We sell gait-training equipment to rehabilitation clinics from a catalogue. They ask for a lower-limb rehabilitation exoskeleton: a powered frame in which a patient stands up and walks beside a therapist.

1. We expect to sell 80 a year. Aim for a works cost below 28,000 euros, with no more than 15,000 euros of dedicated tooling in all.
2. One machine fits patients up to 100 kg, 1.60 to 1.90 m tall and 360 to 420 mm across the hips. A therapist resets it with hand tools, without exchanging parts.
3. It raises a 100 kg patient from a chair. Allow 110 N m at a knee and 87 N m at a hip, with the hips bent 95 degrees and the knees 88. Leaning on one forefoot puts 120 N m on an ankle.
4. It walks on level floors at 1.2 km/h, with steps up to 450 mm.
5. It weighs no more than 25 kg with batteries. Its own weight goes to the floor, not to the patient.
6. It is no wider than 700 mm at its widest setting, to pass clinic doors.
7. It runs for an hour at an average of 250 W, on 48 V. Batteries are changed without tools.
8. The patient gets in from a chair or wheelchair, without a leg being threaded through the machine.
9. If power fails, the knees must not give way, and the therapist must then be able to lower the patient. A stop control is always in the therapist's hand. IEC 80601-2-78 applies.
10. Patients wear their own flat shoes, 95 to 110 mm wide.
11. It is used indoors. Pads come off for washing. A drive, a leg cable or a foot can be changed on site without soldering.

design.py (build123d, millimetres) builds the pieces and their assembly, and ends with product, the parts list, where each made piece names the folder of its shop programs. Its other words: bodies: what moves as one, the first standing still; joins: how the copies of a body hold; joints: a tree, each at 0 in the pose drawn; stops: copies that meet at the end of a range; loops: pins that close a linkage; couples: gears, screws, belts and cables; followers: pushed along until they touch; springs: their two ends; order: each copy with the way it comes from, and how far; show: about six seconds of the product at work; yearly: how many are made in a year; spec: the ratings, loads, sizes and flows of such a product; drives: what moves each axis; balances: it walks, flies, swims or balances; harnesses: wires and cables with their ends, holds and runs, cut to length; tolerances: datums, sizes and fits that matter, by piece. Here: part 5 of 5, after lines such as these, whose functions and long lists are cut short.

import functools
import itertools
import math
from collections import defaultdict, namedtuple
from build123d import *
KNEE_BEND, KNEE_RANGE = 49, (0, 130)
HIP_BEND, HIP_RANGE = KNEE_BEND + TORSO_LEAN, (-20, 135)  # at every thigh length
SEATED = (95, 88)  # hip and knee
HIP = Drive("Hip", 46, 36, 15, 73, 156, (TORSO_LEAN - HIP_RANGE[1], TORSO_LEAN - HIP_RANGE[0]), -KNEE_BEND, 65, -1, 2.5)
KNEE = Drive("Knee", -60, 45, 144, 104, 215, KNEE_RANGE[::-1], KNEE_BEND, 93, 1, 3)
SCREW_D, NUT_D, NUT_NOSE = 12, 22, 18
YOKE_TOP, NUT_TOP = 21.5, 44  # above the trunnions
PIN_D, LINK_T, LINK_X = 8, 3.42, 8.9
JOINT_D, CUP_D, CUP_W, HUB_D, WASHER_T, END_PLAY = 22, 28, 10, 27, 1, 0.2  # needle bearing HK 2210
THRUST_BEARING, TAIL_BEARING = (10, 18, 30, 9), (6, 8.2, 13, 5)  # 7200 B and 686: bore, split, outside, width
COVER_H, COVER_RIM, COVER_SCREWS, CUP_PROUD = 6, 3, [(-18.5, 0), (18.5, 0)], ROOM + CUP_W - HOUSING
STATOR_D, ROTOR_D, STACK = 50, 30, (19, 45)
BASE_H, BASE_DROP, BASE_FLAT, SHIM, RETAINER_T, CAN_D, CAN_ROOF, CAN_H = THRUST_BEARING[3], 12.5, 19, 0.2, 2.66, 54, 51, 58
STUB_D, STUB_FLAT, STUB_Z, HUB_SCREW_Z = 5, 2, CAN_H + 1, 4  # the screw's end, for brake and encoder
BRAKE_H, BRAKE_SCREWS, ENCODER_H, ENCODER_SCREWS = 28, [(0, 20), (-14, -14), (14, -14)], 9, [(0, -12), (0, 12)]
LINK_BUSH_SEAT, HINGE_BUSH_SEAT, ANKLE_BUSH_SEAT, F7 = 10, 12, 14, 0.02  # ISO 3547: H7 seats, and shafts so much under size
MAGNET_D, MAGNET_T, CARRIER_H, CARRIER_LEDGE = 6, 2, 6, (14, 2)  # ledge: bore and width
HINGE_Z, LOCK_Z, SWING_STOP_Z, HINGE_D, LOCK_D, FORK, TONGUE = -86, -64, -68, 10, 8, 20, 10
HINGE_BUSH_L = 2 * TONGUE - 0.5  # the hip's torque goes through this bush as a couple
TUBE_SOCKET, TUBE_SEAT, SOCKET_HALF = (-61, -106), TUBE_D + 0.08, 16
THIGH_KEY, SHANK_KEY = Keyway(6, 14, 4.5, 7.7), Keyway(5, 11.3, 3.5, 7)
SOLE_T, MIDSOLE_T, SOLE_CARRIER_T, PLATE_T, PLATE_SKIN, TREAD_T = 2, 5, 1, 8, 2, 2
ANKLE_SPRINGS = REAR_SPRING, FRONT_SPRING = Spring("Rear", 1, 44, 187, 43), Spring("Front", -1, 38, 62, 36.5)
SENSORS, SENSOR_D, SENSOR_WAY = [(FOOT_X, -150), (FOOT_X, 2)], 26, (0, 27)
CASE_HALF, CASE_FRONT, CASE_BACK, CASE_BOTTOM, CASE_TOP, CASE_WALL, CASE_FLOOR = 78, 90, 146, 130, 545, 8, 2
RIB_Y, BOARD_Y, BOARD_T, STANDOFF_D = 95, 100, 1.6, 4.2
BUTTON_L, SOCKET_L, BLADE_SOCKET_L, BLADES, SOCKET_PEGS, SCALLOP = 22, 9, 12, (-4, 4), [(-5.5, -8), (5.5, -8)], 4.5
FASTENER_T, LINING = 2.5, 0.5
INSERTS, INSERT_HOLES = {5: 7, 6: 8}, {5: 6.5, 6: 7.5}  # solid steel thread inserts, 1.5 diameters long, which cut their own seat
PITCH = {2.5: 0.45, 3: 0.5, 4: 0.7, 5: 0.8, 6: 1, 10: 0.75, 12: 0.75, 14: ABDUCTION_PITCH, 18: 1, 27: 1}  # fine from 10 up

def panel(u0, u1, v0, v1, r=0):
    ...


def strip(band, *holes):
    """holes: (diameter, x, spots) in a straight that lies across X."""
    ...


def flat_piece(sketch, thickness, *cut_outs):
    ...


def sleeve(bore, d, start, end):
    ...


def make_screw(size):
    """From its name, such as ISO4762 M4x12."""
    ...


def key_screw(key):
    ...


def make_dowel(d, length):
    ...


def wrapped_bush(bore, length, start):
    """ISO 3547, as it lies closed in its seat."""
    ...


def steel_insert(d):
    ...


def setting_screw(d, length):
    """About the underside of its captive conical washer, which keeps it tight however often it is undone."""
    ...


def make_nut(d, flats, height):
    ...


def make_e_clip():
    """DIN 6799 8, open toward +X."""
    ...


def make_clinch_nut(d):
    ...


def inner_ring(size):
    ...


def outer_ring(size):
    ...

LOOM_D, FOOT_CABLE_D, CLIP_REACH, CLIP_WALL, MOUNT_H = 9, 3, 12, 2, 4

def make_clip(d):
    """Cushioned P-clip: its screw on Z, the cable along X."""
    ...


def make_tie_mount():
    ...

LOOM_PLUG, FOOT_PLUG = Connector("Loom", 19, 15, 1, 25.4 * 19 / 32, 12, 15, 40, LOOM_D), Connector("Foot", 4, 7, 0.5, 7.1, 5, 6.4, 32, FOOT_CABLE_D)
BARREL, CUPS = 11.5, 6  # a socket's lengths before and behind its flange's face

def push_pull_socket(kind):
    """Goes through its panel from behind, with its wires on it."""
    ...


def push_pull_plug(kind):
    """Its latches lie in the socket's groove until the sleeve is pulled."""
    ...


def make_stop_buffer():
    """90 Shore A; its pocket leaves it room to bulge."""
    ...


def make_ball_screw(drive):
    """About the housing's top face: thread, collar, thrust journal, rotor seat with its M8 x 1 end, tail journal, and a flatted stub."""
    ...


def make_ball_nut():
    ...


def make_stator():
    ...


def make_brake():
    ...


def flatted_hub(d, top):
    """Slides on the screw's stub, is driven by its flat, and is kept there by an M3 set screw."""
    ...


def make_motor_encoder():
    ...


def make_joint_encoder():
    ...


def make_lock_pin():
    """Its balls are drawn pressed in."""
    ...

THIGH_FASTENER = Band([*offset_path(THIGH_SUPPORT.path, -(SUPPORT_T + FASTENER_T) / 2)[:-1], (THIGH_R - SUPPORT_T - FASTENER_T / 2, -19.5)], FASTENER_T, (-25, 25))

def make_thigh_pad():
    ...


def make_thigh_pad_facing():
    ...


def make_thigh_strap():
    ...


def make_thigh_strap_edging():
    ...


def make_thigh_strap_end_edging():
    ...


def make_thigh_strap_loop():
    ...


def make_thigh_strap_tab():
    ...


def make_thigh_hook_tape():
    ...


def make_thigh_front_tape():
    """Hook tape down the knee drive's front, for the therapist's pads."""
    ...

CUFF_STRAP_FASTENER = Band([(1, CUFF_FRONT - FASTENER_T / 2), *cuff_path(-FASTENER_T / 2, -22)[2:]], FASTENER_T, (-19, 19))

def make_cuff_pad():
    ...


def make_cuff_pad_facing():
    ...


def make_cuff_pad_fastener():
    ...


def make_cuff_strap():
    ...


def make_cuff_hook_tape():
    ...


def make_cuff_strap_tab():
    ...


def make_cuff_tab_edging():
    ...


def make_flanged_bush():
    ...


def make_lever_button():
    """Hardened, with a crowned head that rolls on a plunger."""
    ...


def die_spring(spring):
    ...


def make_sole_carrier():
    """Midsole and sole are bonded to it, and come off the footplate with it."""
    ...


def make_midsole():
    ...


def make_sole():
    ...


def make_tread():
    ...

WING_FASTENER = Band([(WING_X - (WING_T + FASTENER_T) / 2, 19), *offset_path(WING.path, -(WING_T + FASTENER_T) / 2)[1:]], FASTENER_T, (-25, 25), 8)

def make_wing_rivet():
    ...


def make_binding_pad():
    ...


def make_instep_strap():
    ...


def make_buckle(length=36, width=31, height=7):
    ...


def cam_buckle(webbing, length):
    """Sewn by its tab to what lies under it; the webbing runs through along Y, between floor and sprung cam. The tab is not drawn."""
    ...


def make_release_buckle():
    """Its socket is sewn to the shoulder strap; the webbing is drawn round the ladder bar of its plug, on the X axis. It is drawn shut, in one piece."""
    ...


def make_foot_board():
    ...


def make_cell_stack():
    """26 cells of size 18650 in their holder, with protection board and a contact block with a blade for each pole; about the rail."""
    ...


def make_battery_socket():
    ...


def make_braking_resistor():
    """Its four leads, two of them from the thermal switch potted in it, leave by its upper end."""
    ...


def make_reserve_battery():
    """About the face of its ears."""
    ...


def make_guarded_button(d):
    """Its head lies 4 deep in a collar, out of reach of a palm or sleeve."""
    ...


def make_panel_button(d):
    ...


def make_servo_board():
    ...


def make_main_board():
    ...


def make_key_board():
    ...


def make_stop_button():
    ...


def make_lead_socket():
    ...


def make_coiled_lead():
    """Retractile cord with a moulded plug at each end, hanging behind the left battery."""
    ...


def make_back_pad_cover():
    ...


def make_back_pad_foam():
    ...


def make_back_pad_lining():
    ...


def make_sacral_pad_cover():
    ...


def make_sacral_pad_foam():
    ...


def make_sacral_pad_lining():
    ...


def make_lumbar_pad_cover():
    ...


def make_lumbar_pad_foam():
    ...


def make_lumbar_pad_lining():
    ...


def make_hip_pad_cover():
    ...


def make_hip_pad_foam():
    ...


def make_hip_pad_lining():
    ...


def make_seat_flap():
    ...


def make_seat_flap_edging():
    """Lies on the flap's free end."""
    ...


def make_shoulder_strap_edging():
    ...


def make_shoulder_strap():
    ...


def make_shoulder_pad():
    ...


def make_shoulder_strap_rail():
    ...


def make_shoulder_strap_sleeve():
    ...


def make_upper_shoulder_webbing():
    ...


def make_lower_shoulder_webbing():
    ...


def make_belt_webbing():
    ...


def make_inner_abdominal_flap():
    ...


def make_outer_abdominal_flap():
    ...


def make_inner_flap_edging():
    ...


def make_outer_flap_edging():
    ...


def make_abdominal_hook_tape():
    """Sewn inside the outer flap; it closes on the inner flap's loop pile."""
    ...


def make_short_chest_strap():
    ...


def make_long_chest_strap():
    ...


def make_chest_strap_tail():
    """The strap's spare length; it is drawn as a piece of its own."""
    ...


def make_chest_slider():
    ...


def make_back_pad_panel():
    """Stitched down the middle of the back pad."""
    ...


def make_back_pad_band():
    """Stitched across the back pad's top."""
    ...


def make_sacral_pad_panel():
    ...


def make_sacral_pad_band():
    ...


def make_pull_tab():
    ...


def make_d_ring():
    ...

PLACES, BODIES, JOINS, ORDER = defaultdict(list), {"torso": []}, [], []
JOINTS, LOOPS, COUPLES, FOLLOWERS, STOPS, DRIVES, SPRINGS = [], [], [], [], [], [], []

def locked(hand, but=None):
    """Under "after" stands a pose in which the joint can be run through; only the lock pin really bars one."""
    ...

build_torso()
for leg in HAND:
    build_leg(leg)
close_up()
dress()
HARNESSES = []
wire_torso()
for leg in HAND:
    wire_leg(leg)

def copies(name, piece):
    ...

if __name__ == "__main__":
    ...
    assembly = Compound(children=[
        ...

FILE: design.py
        *copies("Stop buffer", make_stop_buffer()),  # Stop buffer
        *copies("Tread", make_tread()),  # Tread
        *copies("Midsole", make_midsole()),  # Midsole
        *copies("Sole carrier", make_sole_carrier()),  # Sole carrier
        *copies("Shoulder pad", make_shoulder_pad()),  # Shoulder pad
        *copies("Thigh pad", make_thigh_pad()),  # Thigh pad
        *copies("Cuff pad", make_cuff_pad()),  # Cuff pad
        *copies("Binding pad", make_binding_pad()),  # Binding pad
        *copies("Sole", make_sole()),  # Sole
        *copies("Thigh strap", make_thigh_strap()),  # Thigh strap
        *copies("Thigh strap edging", make_thigh_strap_edging()),  # Thigh strap edging
        *copies("Thigh strap end edging", make_thigh_strap_end_edging()),  # Thigh strap end edging
        *copies("Cuff pad facing", make_cuff_pad_facing()),  # Cuff pad facing
        *copies("Thigh pad facing", make_thigh_pad_facing()),  # Thigh pad facing
        *copies("Cuff hook tape", make_cuff_hook_tape()),  # Cuff hook tape
        *copies("Thigh hook tape", make_thigh_hook_tape()),  # Thigh hook tape
        *copies("Thigh front tape", make_thigh_front_tape()),  # Thigh front tape
        *copies("Thigh strap loop", make_thigh_strap_loop()),  # Thigh strap loop
        *copies("Thigh strap tab", make_thigh_strap_tab()),  # Thigh strap tab
        *copies("Cuff strap", make_cuff_strap()),  # Cuff strap
        *copies("Cuff tab edging", make_cuff_tab_edging()),  # Cuff tab edging
        *copies("Cuff strap tab", make_cuff_strap_tab()),  # Cuff strap tab
        *copies("Instep strap", make_instep_strap()),  # Instep strap
        *copies("Seat flap", make_seat_flap()),  # Seat flap
        *copies("Seat flap edging", make_seat_flap_edging()),  # Seat flap edging
        *copies("Shoulder strap", make_shoulder_strap()),  # Shoulder strap
        *copies("Shoulder strap edging", make_shoulder_strap_edging()),  # Shoulder strap edging
        *copies("Upper shoulder webbing", make_upper_shoulder_webbing()),  # Upper shoulder webbing
        *copies("Lower shoulder webbing", make_lower_shoulder_webbing()),  # Lower shoulder webbing
        *copies("Belt webbing", make_belt_webbing()),  # Belt webbing
        *copies("Inner abdominal flap", make_inner_abdominal_flap()),  # Inner abdominal flap
        *copies("Inner flap edging", make_inner_flap_edging()),  # Inner flap edging
        *copies("Outer abdominal flap", make_outer_abdominal_flap()),  # Outer abdominal flap
        *copies("Outer flap edging", make_outer_flap_edging()),  # Outer flap edging
        *copies("Abdominal hook tape", make_abdominal_hook_tape()),  # Abdominal hook tape
        *copies("Short chest strap", make_short_chest_strap()),  # Short chest strap
        *copies("Long chest strap", make_long_chest_strap()),  # Long chest strap
        *copies("Chest strap tail", make_chest_strap_tail()),  # Chest strap tail
        *copies("Pull tab", make_pull_tab()),  # Pull tab
        *copies("Shoulder strap rail", make_shoulder_strap_rail()),  # Shoulder strap rail
        *copies("Shoulder strap sleeve", make_shoulder_strap_sleeve()),  # Shoulder strap sleeve
        *copies("Back pad cover", make_back_pad_cover()),  # Back pad cover
        *copies("Back pad panel", make_back_pad_panel()),  # Back pad panel
        *copies("Back pad band", make_back_pad_band()),  # Back pad band
        *copies("Back pad foam", make_back_pad_foam()),  # Back pad foam
        *copies("Back pad lining", make_back_pad_lining()),  # Back pad lining
        *copies("Sacral pad cover", make_sacral_pad_cover()),  # Sacral pad cover
        *copies("Sacral pad panel", make_sacral_pad_panel()),  # Sacral pad panel
        *copies("Sacral pad band", make_sacral_pad_band()),  # Sacral pad band
        *copies("Sacral pad foam", make_sacral_pad_foam()),  # Sacral pad foam
        *copies("Sacral pad lining", make_sacral_pad_lining()),  # Sacral pad lining
        *copies("Lumbar pad cover", make_lumbar_pad_cover()),  # Lumbar pad cover
        *copies("Lumbar pad foam", make_lumbar_pad_foam()),  # Lumbar pad foam
        *copies("Lumbar pad lining", make_lumbar_pad_lining()),  # Lumbar pad lining
        *copies("Hip pad cover", make_hip_pad_cover()),  # Hip pad cover
        *copies("Hip pad foam", make_hip_pad_foam()),  # Hip pad foam
        *copies("Hip pad lining", make_hip_pad_lining()),  # Hip pad lining
        *copies("Servo board", make_servo_board()),  # Servo board
        *copies("Main board", make_main_board()),  # Main board
        *copies("Key board", make_key_board()),  # Key board
        *copies("Foot board", make_foot_board()),  # Foot board
        *copies("Joint bearing", sleeve(JOINT_D + 0.02, CUP_D, 0, CUP_W)),  # Joint bearing
        *copies("Tail bearing outer ring", outer_ring(TAIL_BEARING)),  # Tail bearing outer ring
        *copies("Tail bearing inner ring", inner_ring(TAIL_BEARING)),  # Tail bearing inner ring
        *copies("Thrust bearing outer ring", outer_ring(THRUST_BEARING)),  # Thrust bearing outer ring
        *copies("Thrust bearing inner ring", inner_ring(THRUST_BEARING)),  # Thrust bearing inner ring
        *copies("Crank bush", wrapped_bush(PIN_D, 15, -7.5)),  # Crank bush
        *copies("Link bush", wrapped_bush(PIN_D, LINK_T, 0)),  # Link bush
        *copies("Hinge bush", wrapped_bush(HINGE_D, HINGE_BUSH_L, -HINGE_BUSH_L / 2)),  # Hinge bush
        *copies("Ankle bush", make_flanged_bush()),  # Ankle bush
        *copies("Crank pin", make_dowel(PIN_D - F7, 24)),  # Crank pin
        *copies("Housing dowel", make_dowel(4, 14)),  # Housing dowel
        *copies("Rear ankle spring", die_spring(REAR_SPRING)),  # Rear ankle spring
        *copies("Front ankle spring", die_spring(FRONT_SPRING)),  # Front ankle spring
        *copies("Lever button", make_lever_button()),  # Lever button
        *copies("Knee spring pin", sleeve(3, 5, 0, 2 * SOCKET_HALF)),  # Knee spring pin
        *copies("Ankle spring pin", sleeve(3, 5, 0, 28)),  # Ankle spring pin
        *copies("Lock pin", make_lock_pin()),  # Lock pin
        *copies("Hip ball screw", make_ball_screw(HIP)),  # Hip ball screw
        *copies("Hip ball nut", make_ball_nut()),  # Hip ball nut
        *copies("Knee ball screw", make_ball_screw(KNEE)),  # Knee ball screw
        *copies("Knee ball nut", make_ball_nut()),  # Knee ball nut
        *copies("Motor stator", make_stator()),  # Motor stator
        *copies("Motor rotor", sleeve(22, ROTOR_D, *STACK)),  # Motor rotor
        *copies("Knee brake", make_brake()),  # Knee brake
        *copies("Knee brake hub", flatted_hub(18, 11)),  # Knee brake hub
        *copies("Motor encoder", make_motor_encoder()),  # Motor encoder
        *copies("Motor encoder disc", flatted_hub(14, 7)),  # Motor encoder disc
        *copies("Joint encoder", make_joint_encoder()),  # Joint encoder
        *copies("Encoder magnet", sleeve(0, MAGNET_D, 0, MAGNET_T)),  # Encoder magnet
        *copies("Cradle magnet", sleeve(0, 10, 0, 3)),  # Cradle magnet
        *copies("Foot force sensor", sleeve(0, SENSOR_D, 0, MIDSOLE_T + SOLE_CARRIER_T)),  # Foot force sensor
        *copies("Battery cell stack", make_cell_stack()),  # Battery cell stack
        *copies("Battery socket", make_battery_socket()),  # Battery socket
        *copies("Battery socket nut", make_nut(12, 15, 3)),  # Battery socket nut
        *copies("Reserve battery", make_reserve_battery()),  # Reserve battery
        *copies("Braking resistor", make_braking_resistor()),  # Braking resistor
        *copies("Power button", make_panel_button(12)),  # Power button
        *copies("Brake release button", make_guarded_button(12)),  # Brake release button
        *copies("Stop button", make_stop_button()),  # Stop button
        *copies("Display", flat_piece(panel(-45, 45, -16, 16, 1), 6.2)),  # Display
        *copies("Thermal pad", flat_piece(panel(-26, 26, -30, -6), BOARD_Y - CASE_FRONT - CASE_FLOOR + 1)),  # Thermal pad
        *copies("Lead socket", make_lead_socket()),  # Lead socket
        *copies("Loom socket", push_pull_socket(LOOM_PLUG)),  # Loom socket
        *copies("Loom plug", push_pull_plug(LOOM_PLUG)),  # Loom plug
        *copies("Loom socket nut", make_nut(LOOM_PLUG.thread, LOOM_PLUG.thread + 2, 2.5)),  # Loom socket nut
        *copies("Foot socket", push_pull_socket(FOOT_PLUG)),  # Foot socket
        *copies("Foot plug", push_pull_plug(FOOT_PLUG)),  # Foot plug
        *copies("Foot socket nut", make_nut(FOOT_PLUG.thread, FOOT_PLUG.thread + 2, 2.5)),  # Foot socket nut
        *copies("Loom clip", make_clip(LOOM_D)),  # Loom clip
        *copies("Lead clip", make_clip(FOOT_CABLE_D)),  # Lead clip
        *copies("Tie mount", make_tie_mount()),  # Tie mount
        *copies("Buckle", make_buckle()),  # Buckle
        *copies("Cam buckle 25", cam_buckle(25, 20)),  # Cam buckle 25
        *copies("Cam buckle 50", cam_buckle(50, 26)),  # Cam buckle 50
        *copies("Release buckle", make_release_buckle()),  # Release buckle
        *copies("Chest slider", make_chest_slider()),  # Chest slider
        *copies("D-ring", make_d_ring()),  # D-ring
        *copies("Pad fastener", flat_piece(panel(-19, 19, -25, 25), FASTENER_T)),  # Pad fastener
        *copies("Thigh pad fastener", strip(THIGH_FASTENER)),  # Thigh pad fastener
        *copies("Cuff pad fastener", make_cuff_pad_fastener()),  # Cuff pad fastener
        *copies("Cuff strap fastener", strip(CUFF_STRAP_FASTENER)),  # Cuff strap fastener
        *copies("Binding pad fastener", strip(WING_FASTENER)),  # Binding pad fastener
        *copies("Seat flap fastener", flat_piece(panel(-90, 90, -12.5, 12.5), FASTENER_T)),  # Seat flap fastener
        *copies("Board spacer", sleeve(3.2, 6, 0, 3)),  # Board spacer
        *copies("Hip pad spacer", sleeve(3.2, 6, 0, COVER_H)),  # Hip pad spacer
        *copies("Stand-off", sleeve(3, STANDOFF_D, 0, BOARD_Y - CASE_FRONT)),  # Stand-off
        *copies("Threaded insert", sleeve(3, 4, -4, 0)),  # Threaded insert
        *copies("Steel insert M5", steel_insert(5)),  # Steel insert M5
        *copies("Steel insert M6", steel_insert(6)),  # Steel insert M6
        *copies("Rotor set screw, thread lock", sleeve(0, 4, -8, 0)),  # Rotor set screw, thread lock
        *copies("Hub set screw, thread lock", sleeve(0, 3, -4, 0)),  # Hub set screw, thread lock
        *copies("Rotor nut, thread lock", make_nut(8, 13, 4)),  # Rotor nut, thread lock
        *copies("Adjuster stud", sleeve(0, 6, -40, 0)),  # Adjuster stud
        *copies("Adjuster lock nut", sleeve(6, 16, 0, 4)),  # Adjuster lock nut
        *copies("Coiled lead", make_coiled_lead()),  # Coiled lead
        *copies("Socket nut", make_nut(10, 12, 2)),  # Socket nut
        *copies("Bearing shim", sleeve(22, 29.9, 0, SHIM)),  # Bearing shim
        *copies("E-clip", make_e_clip()),  # E-clip
        *copies("Wing rivet", make_wing_rivet()),  # Wing rivet
        *copies("Rivet washer", sleeve(3.2, 7, 0, 0.5)),  # Rivet washer
        *copies("Clinch nut M3", make_clinch_nut(3)),  # Clinch nut M3
        *copies("Button screw M3x6, thread lock", make_screw("ISO7380 M3x6")),  # Button screw M3x6, thread lock
        *copies("Button screw M3x6, nylon patch", make_screw("ISO7380 M3x6")),  # Button screw M3x6, nylon patch
        *copies("Button screw M3x8, thread lock", make_screw("ISO7380 M3x8")),  # Button screw M3x8, thread lock
        *copies("Button screw M3x10, thread lock", make_screw("ISO7380 M3x10")),  # Button screw M3x10, thread lock
        *copies("Button screw M3x16, nylon patch", make_screw("ISO7380 M3x16")),  # Button screw M3x16, nylon patch
        *copies("Button screw M4x8, nylon patch", make_screw("ISO7380 M4x8")),  # Button screw M4x8, nylon patch
        *copies("Button screw M4x8, thread lock", make_screw("ISO7380 M4x8")),  # Button screw M4x8, thread lock
        *copies("Button screw M4x10, thread lock", make_screw("ISO7380 M4x10")),  # Button screw M4x10, thread lock
        *copies("Button screw M4x12, thread lock", make_screw("ISO7380 M4x12")),  # Button screw M4x12, thread lock
        *copies("Button screw M4x20, thread lock", make_screw("ISO7380 M4x20")),  # Button screw M4x20, thread lock
        *copies("Button screw M5x10, thread lock", make_screw("ISO7380 M5x10")),  # Button screw M5x10, thread lock
        *copies("Button screw M5x12, thread lock", make_screw("ISO7380 M5x12")),  # Button screw M5x12, thread lock
        *copies("Button screw M5x16, thread lock", make_screw("ISO7380 M5x16")),  # Button screw M5x16, thread lock
        *copies("Button screw M6x12, thread lock", make_screw("ISO7380 M6x12")),  # Button screw M6x12, thread lock
        *copies("Button screw M6x14, thread lock", make_screw("ISO7380 M6x14")),  # Button screw M6x14, thread lock
        *copies("Key screw M5, thread lock", key_screw(SHANK_KEY)),  # Key screw M5, thread lock
        *copies("Key screw M6, thread lock", key_screw(THIGH_KEY)),  # Key screw M6, thread lock
        *copies("Seam screw", make_screw("ISO4762 M2.5x10")),  # Seam screw
        *copies("Cap screw M3x8, thread lock", make_screw("ISO4762 M3x8")),  # Cap screw M3x8, thread lock
        *copies("Cap screw M3x12, thread lock", make_screw("ISO4762 M3x12")),  # Cap screw M3x12, thread lock
        *copies("Cap screw M3x30, thread lock", make_screw("ISO4762 M3x30")),  # Cap screw M3x30, thread lock
        *copies("Cap screw M4x12, thread lock", make_screw("ISO4762 M4x12")),  # Cap screw M4x12, thread lock
        *copies("Cap screw M4x16, thread lock", make_screw("ISO4762 M4x16")),  # Cap screw M4x16, thread lock
        *copies("Cap screw M4x25, thread lock", make_screw("ISO4762 M4x25")),  # Cap screw M4x25, thread lock
        *copies("Cap screw M5x16, spring washer", setting_screw(5, 16)),  # Cap screw M5x16, spring washer
        *copies("Cap screw M5x16, thread lock", make_screw("ISO4762 M5x16")),  # Cap screw M5x16, thread lock
        *copies("Cap screw M5x50, thread lock", make_screw("ISO4762 M5x50")),  # Cap screw M5x50, thread lock
        *copies("Cap screw M6x20, thread lock", make_screw("ISO4762 M6x20")),  # Cap screw M6x20, thread lock
        *copies("Cap screw M6x20, spring washer", setting_screw(6, 20)),  # Cap screw M6x20, spring washer
        *copies("Countersunk screw M5x16, thread lock", make_screw("ISO10642 M5x16")),  # Countersunk screw M5x16, thread lock
    ])


# ======== The product ========
AL7075, AL6061, AL5052, ALLOY = "aluminium 7075-T6", "aluminium 6061-T6", "aluminium 5052-H32", "alloy steel 42CrMo4"
STAINLESS = "stainless steel 303"
ANODISED, PLASTIC, NYLON, BLACKENED = "#1c1c1f anodised", "#1e1e20 plastic", "#19191b fabric", "blackened steel"
MOTOR = "frameless brushless motor 50 x 26, 48 V, 0.62 N m rated, 1.8 N m peak, 3600 rpm"
BALL_SCREW = "ball screw 12 x {} with threaded nut, ends machined for the {}"
DIE_SPRING = "die spring ISO 10243 25 x {0.free}, {0.rate} N/mm, shot peened"
THRUST = "angular contact ball bearing 7200 B, 10 x 30 x 9, 40 degrees, for pairing"
BRAKE = "permanent-magnet power-off brake 1.5 N m, 12 V 7 W"
ENCODER = "motor encoder, 1024 lines with absolute PWM track, 3.3 V"


def made(folder, material, finish, **more):
    return {"folder": folder, "material": material, "finish": finish, **more}


def thread(male, d, pitch, start, end):
    return {"male": male, "d": d, "pitch": pitch, "from": start, "to": end}


def insert_threads(d):
    return [thread(*kind, (0, 0, 0), (0, 0, -1.5 * d)) for kind in ((True, INSERTS[d], -PITCH[d]), (False, d, PITCH[d]))]


def bought(name, finish=None, grams=None, *threads):
    return {key: value for key, value in (("bought", name), ("finish", finish), ("grams", grams), ("threads", list(threads))) if value}


def hook_and_loop(size, grams):
    return {**bought(f"hook tape with its loop tape, {size}", NYLON, grams), "material": "fabric"}


PIECES = {
    "Hip outer half left": made("hip_outer_half_left", AL7075, ANODISED),
    "Hip outer half right": made("hip_outer_half_right", AL7075, ANODISED),
    "Hip inner half left": made("hip_inner_half_left", AL7075, ANODISED),
    "Hip inner half right": made("hip_inner_half_right", AL7075, ANODISED),
    "Knee outer half left": made("knee_outer_half_left", AL7075, ANODISED),
    "Knee outer half right": made("knee_outer_half_right", AL7075, ANODISED),
    "Knee inner half left": made("knee_inner_half_left", AL7075, ANODISED),
    "Knee inner half right": made("knee_inner_half_right", AL7075, ANODISED),
    "Hip arm left": made("hip_arm_left", AL7075, ANODISED),
    "Hip arm right": made("hip_arm_right", AL7075, ANODISED),
    "Hip knuckle left": made("hip_knuckle_left", AL7075, ANODISED),
    "Hip knuckle right": made("hip_knuckle_right", AL7075, ANODISED),
    "Thigh bracket left": made("thigh_bracket_left", AL7075, ANODISED),
    "Thigh bracket right": made("thigh_bracket_right", AL7075, ANODISED),
    "Ankle rocker left": made("ankle_rocker_left", AL7075, ANODISED),
    "Ankle rocker right": made("ankle_rocker_right", AL7075, ANODISED),
    "Knee crank": made("knee_crank", AL7075, ANODISED),
    "Motor base": made("motor_base", AL7075, ANODISED),
    "Thigh head": made("thigh_head", AL7075, ANODISED),
    "Thigh support": made("thigh_support", AL7075, ANODISED),
    "Thigh rod": made("thigh_rod", AL7075, ANODISED),
    "Thigh clamp": made("thigh_clamp", AL7075, ANODISED),
    "Thigh clamp right": made("thigh_clamp_right", AL7075, ANODISED),
    "Shank tube": made("shank_tube", AL7075, ANODISED),
    "Shank clamp": made("shank_clamp", AL7075, ANODISED),
    "Shank rod": made("shank_rod", ALLOY, BLACKENED),
    "Cuff arm": made("cuff_arm", AL7075, ANODISED),
    "Ankle frame": made("ankle_frame", AL7075, ANODISED),
    "Ankle plate": made("ankle_plate", AL7075, ANODISED),
    "Footplate left": made("footplate_left", AL7075, ANODISED),
    "Footplate right": made("footplate_right", AL7075, ANODISED),
    "Width clamp": made("width_clamp", AL7075, ANODISED),
    "Motor can": made("motor_can", AL6061, ANODISED),
    "Pivot cover": made("pivot_cover", AL6061, ANODISED),
    "Encoder cover": made("encoder_cover", AL6061, ANODISED),
    "Torso case": made("torso_case", AL6061, ANODISED),
    "Pelvis beam": made("pelvis_beam", AL6061, ANODISED),
    "Back plate": made("back_plate", AL7075, ANODISED),
    "Belt post": made("belt_post", AL7075, ANODISED),
    "Ribbed panel": made("ribbed_panel", AL6061, ANODISED),
    "Panel lip": made("panel_lip", AL6061, ANODISED),
    "Case lid": made("case_lid", AL5052, ANODISED),
    "Cuff shell": made("cuff_shell", AL5052, ANODISED),
    "Heel stop": made("heel_stop", AL5052, ANODISED),
    "Binding angle": made("binding_angle", AL5052, ANODISED),
    "Adjuster ring": made("adjuster_ring", AL6061, "aluminium", threads=[thread(False, 6, 1, (0, 0, -23), (0, 0, -8.5))]),
    "Rotor hub": made("rotor_hub", AL7075, "aluminium"),
    "Hip link": made("hip_link", ALLOY, "blackened steel"),
    "Knee link": made("knee_link", ALLOY, "blackened steel"),
    "Nut yoke": made("nut_yoke", ALLOY, "blackened steel"),
    "Bearing retainer": made("bearing_retainer", ALLOY, "blackened steel"),
    "Joint shaft": made("joint_shaft", "case-hardening steel 16MnCr5", "steel"),
    "Magnet carrier": made("magnet_carrier", AL6061, "aluminium"),
    "Hinge pin": made("hinge_pin", "stainless steel 420", "stainless steel"),
    "Abduction screw": made("abduction_screw", ALLOY, BLACKENED),
    "Ankle axle": made("ankle_axle", STAINLESS, "stainless steel"),
    "Guide shoe": made("guide_shoe", "phosphor bronze", "bronze"),
    "Hip way liner": made("hip_way_liner", "spring steel", "steel"),
    "Knee way liner": made("knee_way_liner", "spring steel", "steel"),
    "Thrust washer": made("thrust_washer", "acetal (POM)", PLASTIC),
    "Rear plunger": made("rear_plunger", "stainless steel 420", "stainless steel"),
    "Front plunger": made("front_plunger", "stainless steel 420", "stainless steel"),
    "Spring plug": made("spring_plug", AL7075, ANODISED),
    "Hip outer cap left": made("hip_outer_cap_left", "PA12", PLASTIC),
    "Hip outer cap right": made("hip_outer_cap_right", "PA12", PLASTIC),
    "Hip inner cap left": made("hip_inner_cap_left", "PA12", PLASTIC),
    "Hip inner cap right": made("hip_inner_cap_right", "PA12", PLASTIC),
    "Knee outer cap left": made("knee_outer_cap_left", "PA12", PLASTIC),
    "Knee outer cap right": made("knee_outer_cap_right", "PA12", PLASTIC),
    "Knee inner cap left": made("knee_inner_cap_left", "PA12", PLASTIC),
    "Knee inner cap right": made("knee_inner_cap_right", "PA12", PLASTIC),
    "Hip grip left": made("hip_grip_left", "PA12", PLASTIC),
    "Hip grip right": made("hip_grip_right", "PA12", PLASTIC),
    "Loom guide left": made("loom_guide_left", "PA12", PLASTIC),
    "Loom guide right": made("loom_guide_right", "PA12", PLASTIC),
    "Loom eye left": made("loom_eye_left", "PA12", PLASTIC),
    "Loom eye right": made("loom_eye_right", "PA12", PLASTIC),
    "Battery case left": made("battery_case_left", "PA12", PLASTIC),
    "Battery case right": made("battery_case_right", "PA12", PLASTIC),
    "Battery lid left": made("battery_lid_left", "PA12", PLASTIC),
    "Battery lid right": made("battery_lid_right", "PA12", PLASTIC),
    "Rear cover": made("rear_cover", "PA12", PLASTIC),
    "Handle frame": made("handle_frame", "PA12", PLASTIC),
    "Battery rail": made("battery_rail", "PA12", PLASTIC),
    "Controller cradle": made("controller_cradle", "PA12", PLASTIC),
    "Controller front": made("controller_front", "PA12", "#3c3a3a plastic"),
    "Controller back": made("controller_back", "PA12", "#3c3a3a plastic"),
    "Grey arrow key": made("arrow_key", "resin", "#9a9c98 plastic"),
    "Orange arrow key": made("side_key", "resin", "#e09a40 plastic"),
    "Enter key": made("enter_key", "resin", "#22a050 plastic"),
    "Back key": made("back_key", "resin", "#9a9c98 plastic"),
    "Binding wing": made("binding_wing", "leather", "#1e1e20 leather"),
    "Hip pad backing": made("hip_pad_backing", "ABS", PLASTIC),
    "Stop buffer": made("stop_buffer", "rubber", "black rubber"),
    "Tread": made("tread", "rubber", "black rubber"),
    "Midsole": made("midsole", "foam", "#19191b foam"),
    "Sole carrier": made("sole_carrier", "PC", PLASTIC),
    "Shoulder pad": made("shoulder_pad", "foam", "#19191b foam"),
    "Thigh pad": made("thigh_pad", "foam", "#19191b foam"),
    "Cuff pad": made("cuff_pad", "foam", "#19191b foam"),
    "Binding pad": made("binding_pad", "foam", "#19191b foam"),
    "Sole": made("sole", "rubber", "#4a1c1a rubber"),
    "Thigh strap": made("thigh_strap", "fabric", NYLON),
    "Thigh strap edging": made("thigh_strap_edging", "fabric", NYLON),
    "Thigh strap end edging": made("thigh_strap_end_edging", "fabric", NYLON),
    "Cuff pad facing": made("cuff_pad_facing", "fabric", NYLON),
    "Thigh pad facing": made("thigh_pad_facing", "fabric", NYLON),
    "Cuff hook tape": made("cuff_hook_tape", "fabric", NYLON),
    "Thigh hook tape": made("thigh_hook_tape", "fabric", NYLON),
    "Thigh front tape": made("thigh_front_tape", "fabric", NYLON),
    "Thigh strap loop": made("thigh_strap_loop", "fabric", NYLON),
    "Thigh strap tab": made("thigh_strap_tab", "fabric", NYLON),
    "Cuff strap": made("cuff_strap", "fabric", NYLON),
    "Cuff tab edging": made("cuff_tab_edging", "fabric", NYLON),
    "Cuff strap tab": made("cuff_strap_tab", "fabric", NYLON),
    "Instep strap": made("instep_strap", "fabric", NYLON),
    "Seat flap": made("seat_flap", "fabric", NYLON),
    "Seat flap edging": made("seat_flap_edging", "fabric", NYLON),
    "Shoulder strap": made("shoulder_strap", "fabric", NYLON),
    "Shoulder strap edging": made("shoulder_strap_edging", "fabric", NYLON),
    "Upper shoulder webbing": made("upper_shoulder_webbing", "fabric", NYLON),
    "Lower shoulder webbing": made("lower_shoulder_webbing", "fabric", NYLON),
    "Belt webbing": made("belt_webbing", "fabric", NYLON),
    "Inner abdominal flap": made("inner_abdominal_flap", "fabric", NYLON),
    "Inner flap edging": made("inner_flap_edging", "fabric", NYLON),
    "Outer abdominal flap": made("outer_abdominal_flap", "fabric", NYLON),
    "Outer flap edging": made("outer_flap_edging", "fabric", NYLON),
    "Abdominal hook tape": made("abdominal_hook_tape", "fabric", NYLON),
    "Short chest strap": made("short_chest_strap", "fabric", NYLON),
    "Long chest strap": made("long_chest_strap", "fabric", NYLON),
    "Chest strap tail": made("chest_strap_tail", "fabric", NYLON),
    "Pull tab": made("pull_tab", "fabric", NYLON),
    "Shoulder strap rail": made("shoulder_strap_rail", "fabric", "#a81c28 fabric"),
    "Shoulder strap sleeve": made("shoulder_strap_sleeve", "fabric", NYLON),
    "Back pad cover": made("back_pad_cover", "fabric", NYLON),
    "Back pad panel": made("back_pad_panel", "fabric", NYLON),
    "Back pad band": made("back_pad_band", "fabric", NYLON),
    "Back pad foam": made("back_pad_foam", "foam", "dark grey foam"),
    "Back pad lining": made("back_pad_lining", "fabric", NYLON),
    "Sacral pad cover": made("sacral_pad_cover", "fabric", NYLON),
    "Sacral pad panel": made("sacral_pad_panel", "fabric", NYLON),
    "Sacral pad band": made("sacral_pad_band", "fabric", NYLON),
    "Sacral pad foam": made("sacral_pad_foam", "foam", "dark grey foam"),
    "Sacral pad lining": made("sacral_pad_lining", "fabric", NYLON),
    "Lumbar pad cover": made("lumbar_pad_cover", "fabric", NYLON),
    "Lumbar pad foam": made("lumbar_pad_foam", "foam", "dark grey foam"),
    "Lumbar pad lining": made("lumbar_pad_lining", "fabric", NYLON),
    "Hip pad cover": made("hip_pad_cover", "fabric", NYLON),
    "Hip pad foam": made("hip_pad_foam", "foam", "dark grey foam"),
    "Hip pad lining": made("hip_pad_lining", "fabric", NYLON),
    "Servo board": made("servo_board", "FR4", "green plastic"),
    "Main board": made("main_board", "FR4", "green plastic"),
    "Key board": made("key_board", "FR4", "green plastic"),
    "Foot board": made("foot_board", "FR4", "green plastic"),
    "Joint bearing": bought("drawn cup needle roller bearing HK 2210, 22 x 28 x 10, static rating 10.5 kN", "steel", 13),
    "Tail bearing outer ring": bought("BEARING 686"),
    "Tail bearing inner ring": bought("BEARING 686"),
    "Thrust bearing outer ring": bought(THRUST, "steel", 20),
    "Thrust bearing inner ring": bought(THRUST, "steel", 10),
    "Crank bush": bought("PTFE-lined bronze bush 8 x 10 x 15", "bronze", 3),
    "Link bush": bought("PTFE-lined bronze bush 8 x 10 x 3.4, cut to length", "bronze", 1),
    "Hinge bush": bought("PTFE-lined bronze bush 10 x 12 x 19.5, cut to length", "bronze", 5),
    "Ankle bush": bought("flanged PTFE-lined bronze bush 12 x 14 x 11", "bronze", 5),
    "Crank pin": bought("hardened and ground pin 8 f7 x 24", "steel", 9.5),
    "Housing dowel": bought("ISO2338 4x14"),
    "Rear ankle spring": bought(DIE_SPRING.format(REAR_SPRING), "red paint", 72),
    "Front ankle spring": bought(DIE_SPRING.format(FRONT_SPRING), "green paint", 42),
    "Lever button": bought("hardened rest button 12 x 2.5 with crowned head, shank 6", "steel", 2.8),
    "Knee spring pin": bought("spring pin ISO 8752 5 x 32", BLACKENED, 2.9),
    "Ankle spring pin": bought("spring pin ISO 8752 5 x 28", BLACKENED, 2.5),
    "Lock pin": bought("ball lock pin 8 x 35, hardened 17-4PH", "stainless steel", 40),
    "Hip ball screw": bought(BALL_SCREW.format(HIP.pitch, "hip"), "steel", 126, thread(True, 8, 1, (0, 0, CAN_ROOF), (0, 0, STACK[1] - 3))),
    "Hip ball nut": bought(BALL_SCREW.format(HIP.pitch, "hip"), "steel", 55, thread(True, NUT_NOSE, 1, (0, 0, YOKE_TOP), (0, 0, YOKE_TOP - 7))),
    "Knee ball screw": bought(BALL_SCREW.format(KNEE.pitch, "knee"), "steel", 166, thread(True, 8, 1, (0, 0, CAN_ROOF), (0, 0, STACK[1] - 3))),
    "Knee ball nut": bought(BALL_SCREW.format(KNEE.pitch, "knee"), "steel", 55, thread(True, NUT_NOSE, 1, (0, 0, YOKE_TOP), (0, 0, YOKE_TOP - 7))),
    "Motor stator": bought(MOTOR, "copper", 215),
    "Motor rotor": bought(MOTOR, "steel", 62),
    "Knee brake": bought(BRAKE, "zinc steel", 270, *[thread(False, 3, 0.5, (*s, BRAKE_H), (*s, BRAKE_H - 8)) for s in ENCODER_SCREWS]),
    "Knee brake hub": bought(BRAKE, "steel", 20, thread(False, 3, 0.5, (9, 0, HUB_SCREW_Z), (STUB_FLAT, 0, HUB_SCREW_Z))),
    "Motor encoder": bought(ENCODER, PLASTIC, 12),
    "Motor encoder disc": bought(ENCODER, "aluminium", 3, thread(False, 3, 0.5, (7, 0, HUB_SCREW_Z), (STUB_FLAT, 0, HUB_SCREW_Z))),
    "Joint encoder": bought("absolute magnetic joint encoder module, 3.3 V, analogue output, JST SH socket", PLASTIC, 2),
    "Encoder magnet": bought("encoder magnet 6 x 2, magnetised across its diameter", "steel", 0.4),
    "Cradle magnet": bought("MAGNET 10x3"),
    "Foot force sensor": bought("resistive force sensor 26 mm with load puck, 1000 N", PLASTIC, 4),
    "Battery cell stack": bought("lithium-ion battery 48 V 5 Ah, 13S2P 18650, with protection board, thermistor and blade contacts", "#3060a0 plastic", 1320),
    "Battery socket": bought("battery blade socket, 2 poles, 60 V 30 A, with leads", PLASTIC, 12, thread(True, 12, 0.75, (0, 0, 0), (0, 0, -BLADE_SOCKET_L))),
    "Battery socket nut": bought("serrated panel nut M12 x 0.75", "zinc steel", 2, thread(False, 12, 0.75, (0, 0, 0), (0, 0, 3))),
    "Reserve battery": bought("lithium primary battery 18 V 1.5 Ah, 6 x CR123A, with PTC and leads, ten years on the shelf", "#3060a0 plastic", 112),
    "Braking resistor": bought("wirewound resistor in aluminium housing, 6.8 ohm, 50 W, 500 W for 2 s, with thermal switch (opens at 70 C) and leads", "#c8a040 anodised", 36),
    "Power button": bought("latching push switch 12 mm, 60 V 0.5 A", PLASTIC, 9, thread(True, 12, 0.75, (0, 0, 0), (0, 0, -BUTTON_L))),
    "Brake release button": bought("momentary push switch 12 mm with guard collar, 36 V 2 A", "stainless steel", 13, thread(True, 12, 0.75, (0, 0, 0), (0, 0, -BUTTON_L))),
    "Stop button": bought("latching stop button, two normally closed contacts, 24 V 0.5 A", "#e8dc20 plastic", 4),
    "Display": bought("monochrome LCD module 90 x 32, 3.3 V, I2C", "#b4c8a0 plastic", 28),
    "Thermal pad": {**bought("thermal pad 52 x 24 x 9", "grey rubber", 18), "material": "silicone"},
    "Lead socket": bought("push-pull socket, 6 poles, 30 V 1 A", PLASTIC, 4, thread(True, 10, 0.75, (0, 0, 0), (0, 0, -SOCKET_L))),
    "Loom socket": bought("hybrid push-pull socket, 3 poles 20 A and 16 poles 2 A, 60 V, aluminium shell", ANODISED, 7, thread(True, LOOM_PLUG.thread, LOOM_PLUG.pitch, (0, 0, 0), (0, 0, BARREL))),
    "Loom plug": bought("hybrid push-pull plug, 3 poles 20 A and 16 poles 2 A, 60 V, aluminium shell", ANODISED, 13),
    "Loom socket nut": bought(f"serrated panel nut M{LOOM_PLUG.thread} x {LOOM_PLUG.pitch}", BLACKENED, 1.2, thread(False, LOOM_PLUG.thread, LOOM_PLUG.pitch, (0, 0, 0), (0, 0, 2.5))),
    "Foot socket": bought("push-pull socket, 4 poles, 30 V 2 A", ANODISED, 2.5, thread(True, FOOT_PLUG.thread, FOOT_PLUG.pitch, (0, 0, 0), (0, 0, BARREL))),
    "Foot plug": bought("push-pull plug, 4 poles, 30 V 2 A", ANODISED, 3.5),
    "Foot socket nut": bought(f"serrated panel nut M{FOOT_PLUG.thread} x {FOOT_PLUG.pitch}", BLACKENED, 0.4, thread(False, FOOT_PLUG.thread, FOOT_PLUG.pitch, (0, 0, 0), (0, 0, 2.5))),
    "Loom clip": bought("cushioned P-clip 9", "black rubber", 4),
    "Lead clip": bought("cushioned P-clip 3", "black rubber", 2),
    "Tie mount": bought("self-adhesive cable tie mount 12 x 12", PLASTIC, 0.3),
    "Buckle": bought("buckle for 25 mm webbing", PLASTIC, 9),
    "Cam buckle 25": bought("cam buckle for 25 mm webbing, glass-filled nylon, 500 N", PLASTIC, 5),
    "Cam buckle 50": bought("cam buckle for 50 mm webbing, glass-filled nylon, 900 N", PLASTIC, 11),
    "Release buckle": bought("side-release buckle with ladder bar for 25 mm webbing, 900 N", PLASTIC, 9),
    "Chest slider": bought("sternum-strap slider for piping", PLASTIC, 2),
    "D-ring": bought("D-ring for 38 mm webbing", "#303032 plastic", 4),
    "Pad fastener": hook_and_loop("38 x 50", 1.1),
    "Thigh pad fastener": hook_and_loop("50 x 150", 4.5),
    "Cuff pad fastener": hook_and_loop("100 x 210", 12),
    "Cuff strap fastener": hook_and_loop("38 x 110", 2.5),
    "Binding pad fastener": hook_and_loop("50 x 80", 2.4),
    "Seat flap fastener": hook_and_loop("25 x 180", 2.7),
    "Board spacer": bought("aluminium spacer 3.2 x 6 x 3", "aluminium", 0.1),
    "Hip pad spacer": bought("aluminium spacer 3.2 x 6 x 6", "aluminium", 0.3),
    "Stand-off": bought("STANDOFF M3x10"),
    "Threaded insert": bought("INSERT M3x4"),
    "Steel insert M5": bought("self-tapping thread insert M5, thin-walled, 7 x 7.5, case-hardened steel", "zinc steel", 1, *insert_threads(5)),
    "Steel insert M6": bought("self-tapping thread insert M6, thin-walled, 8 x 9, case-hardened steel", "zinc steel", 1.5, *insert_threads(6)),

    "Rotor set screw, thread lock": bought("ISO4026 M4x8"),
    "Hub set screw, thread lock": bought("ISO4026 M3x4"),
    "Rotor nut, thread lock": bought("ISO4035 M8x1"),
    "Adjuster stud": bought("ROD M6x40"),
    "Adjuster lock nut": bought("flat knurled nut M6, 16 x 4", "stainless steel", 5, thread(False, 6, 1, (0, 0, 0), (0, 0, 4))),
    "Coiled lead": {**bought("retractile cord, 6 cores, with moulded push-pull plugs", "black rubber", 60), "material": "TPU"},
    "Socket nut": bought("panel nut M10 x 0.75", "zinc steel", 1, thread(False, 10, 0.75, (0, 0, 0), (0, 0, 2))),
    "Bearing shim": bought("shim ring DIN 988 22 x 30 x 0.2", "steel", 0.5),
    "E-clip": bought("DIN6799 8", BLACKENED),
    "Wing rivet": bought("RIVET 3x4", BLACKENED),
    "Rivet washer": bought("ISO7089 M3", BLACKENED),
    "Clinch nut M3": bought("CLINCH M3"),
    "Button screw M3x6, thread lock": bought("ISO7380 M3x6", BLACKENED),
    "Button screw M3x6, nylon patch": bought("ISO7380 M3x6", BLACKENED),
    "Button screw M3x8, thread lock": bought("ISO7380 M3x8", BLACKENED),
    "Button screw M3x10, thread lock": bought("ISO7380 M3x10", BLACKENED),
    "Button screw M3x16, nylon patch": bought("ISO7380 M3x16", BLACKENED),
    "Button screw M4x8, nylon patch": bought("ISO7380 M4x8", BLACKENED),
    "Button screw M4x8, thread lock": bought("ISO7380 M4x8", BLACKENED),
    "Button screw M4x10, thread lock": bought("ISO7380 M4x10", BLACKENED),
    "Button screw M4x12, thread lock": bought("ISO7380 M4x12", BLACKENED),
    "Button screw M4x20, thread lock": bought("ISO7380 M4x20", BLACKENED),
    "Button screw M5x10, thread lock": bought("ISO7380 M5x10", BLACKENED),
    "Button screw M5x12, thread lock": bought("ISO7380 M5x12", BLACKENED),
    "Button screw M5x16, thread lock": bought("ISO7380 M5x16", BLACKENED),
    "Button screw M6x12, thread lock": bought("ISO7380 M6x12", BLACKENED),
    "Button screw M6x14, thread lock": bought("ISO7380 M6x14", BLACKENED),
    "Key screw M5, thread lock": bought("socket screw M5 with dog point 3.5", BLACKENED, 2.5, thread(True, 5, 0.8, (0, 0, 0), (0, 0, -8.5))),
    "Key screw M6, thread lock": bought("socket screw M6 with dog point 4.5", BLACKENED, 4, thread(True, 6, 1, (0, 0, 0), (0, 0, -10.5))),
    "Seam screw": bought("thread-forming screw for plastics 2.5 x 10", BLACKENED, 0.5, thread(True, 2.5, -1.1, (0, 0, 0), (0, 0, -10))),
    "Cap screw M3x8, thread lock": bought("ISO4762 M3x8", BLACKENED),
    "Cap screw M3x12, thread lock": bought("ISO4762 M3x12", BLACKENED),
    "Cap screw M3x30, thread lock": bought("ISO4762 M3x30", BLACKENED),
    "Cap screw M4x12, thread lock": bought("ISO4762 M4x12", BLACKENED),
    "Cap screw M4x16, thread lock": bought("ISO4762 M4x16", BLACKENED),
    "Cap screw M4x25, thread lock": bought("ISO4762 M4x25", BLACKENED),
    "Cap screw M5x16, spring washer": bought("socket cap screw M5 x 16, 12.9, with captive conical spring washer", BLACKENED, 4, thread(True, 5, PITCH[5], (0, 0, 0), (0, 0, -15))),
    "Cap screw M5x16, thread lock": bought("ISO4762 M5x16", BLACKENED),
    "Cap screw M5x50, thread lock": bought("ISO4762 M5x50", BLACKENED),
    "Cap screw M6x20, thread lock": bought("ISO4762 M6x20", BLACKENED),
    "Cap screw M6x20, spring washer": bought("socket cap screw M6 x 20, 12.9, zinc flake coated, with captive conical spring washer", "zinc steel", 7, thread(True, 6, PITCH[6], (0, 0, 0), (0, 0, -19))),
    "Countersunk screw M5x16, thread lock": bought("ISO10642 M5x16", BLACKENED),
}


def posture(left_hip, left_knee, right_hip, right_knee, seconds):
    """Angles of flexion from standing straight."""
    return {"move": {"left hip": left_hip - HIP_BEND, "left knee": left_knee - KNEE_BEND, "right hip": right_hip - HIP_BEND, "right knee": right_knee - KNEE_BEND, **locked("left"), **locked("right")}, "seconds": seconds}


product = {
    "name": "Lower-limb rehabilitation exoskeleton",
    "yearly": 80,
    "pieces": PIECES,
    "bodies": BODIES,
    "joins": JOINS,
    "joints": JOINTS,
    "stops": STOPS,
    "loops": LOOPS,
    "couples": COUPLES,
    "followers": FOLLOWERS,
    "springs": SPRINGS,
    "drives": DRIVES,
    "balances": True,  # the wearer keeps the balance, with a walking aid
    "harnesses": HARNESSES,
    "order": ORDER,
    "tolerances": {"Joint shaft": {"features": [{"at": [JOINT_D / 2, 0, 0], "size": "h5"}]}},  # a raceway
    "show": [posture(*SEATED, *SEATED, 1), posture(11, 2, 11, 2, 1.6), posture(46, 62, 8, 2, 0.7), posture(32, 4, -4, 4, 0.6), posture(8, 2, 46, 62, 0.8), posture(-4, 4, 32, 4, 0.6), posture(11, 2, 11, 2, 0.7)],
    "spec": {"grams": 25000, "volts": 48, "watts": 250, "run_hours": 1,
             "loads": [{"joint": "left knee", "newton_metres": 110}, {"joint": "left hip", "newton_metres": 87},  # a patient of 100 kg rises from a chair
                       {"joint": "left ankle", "newton_metres": 120}]},  # and leans on one forefoot
}
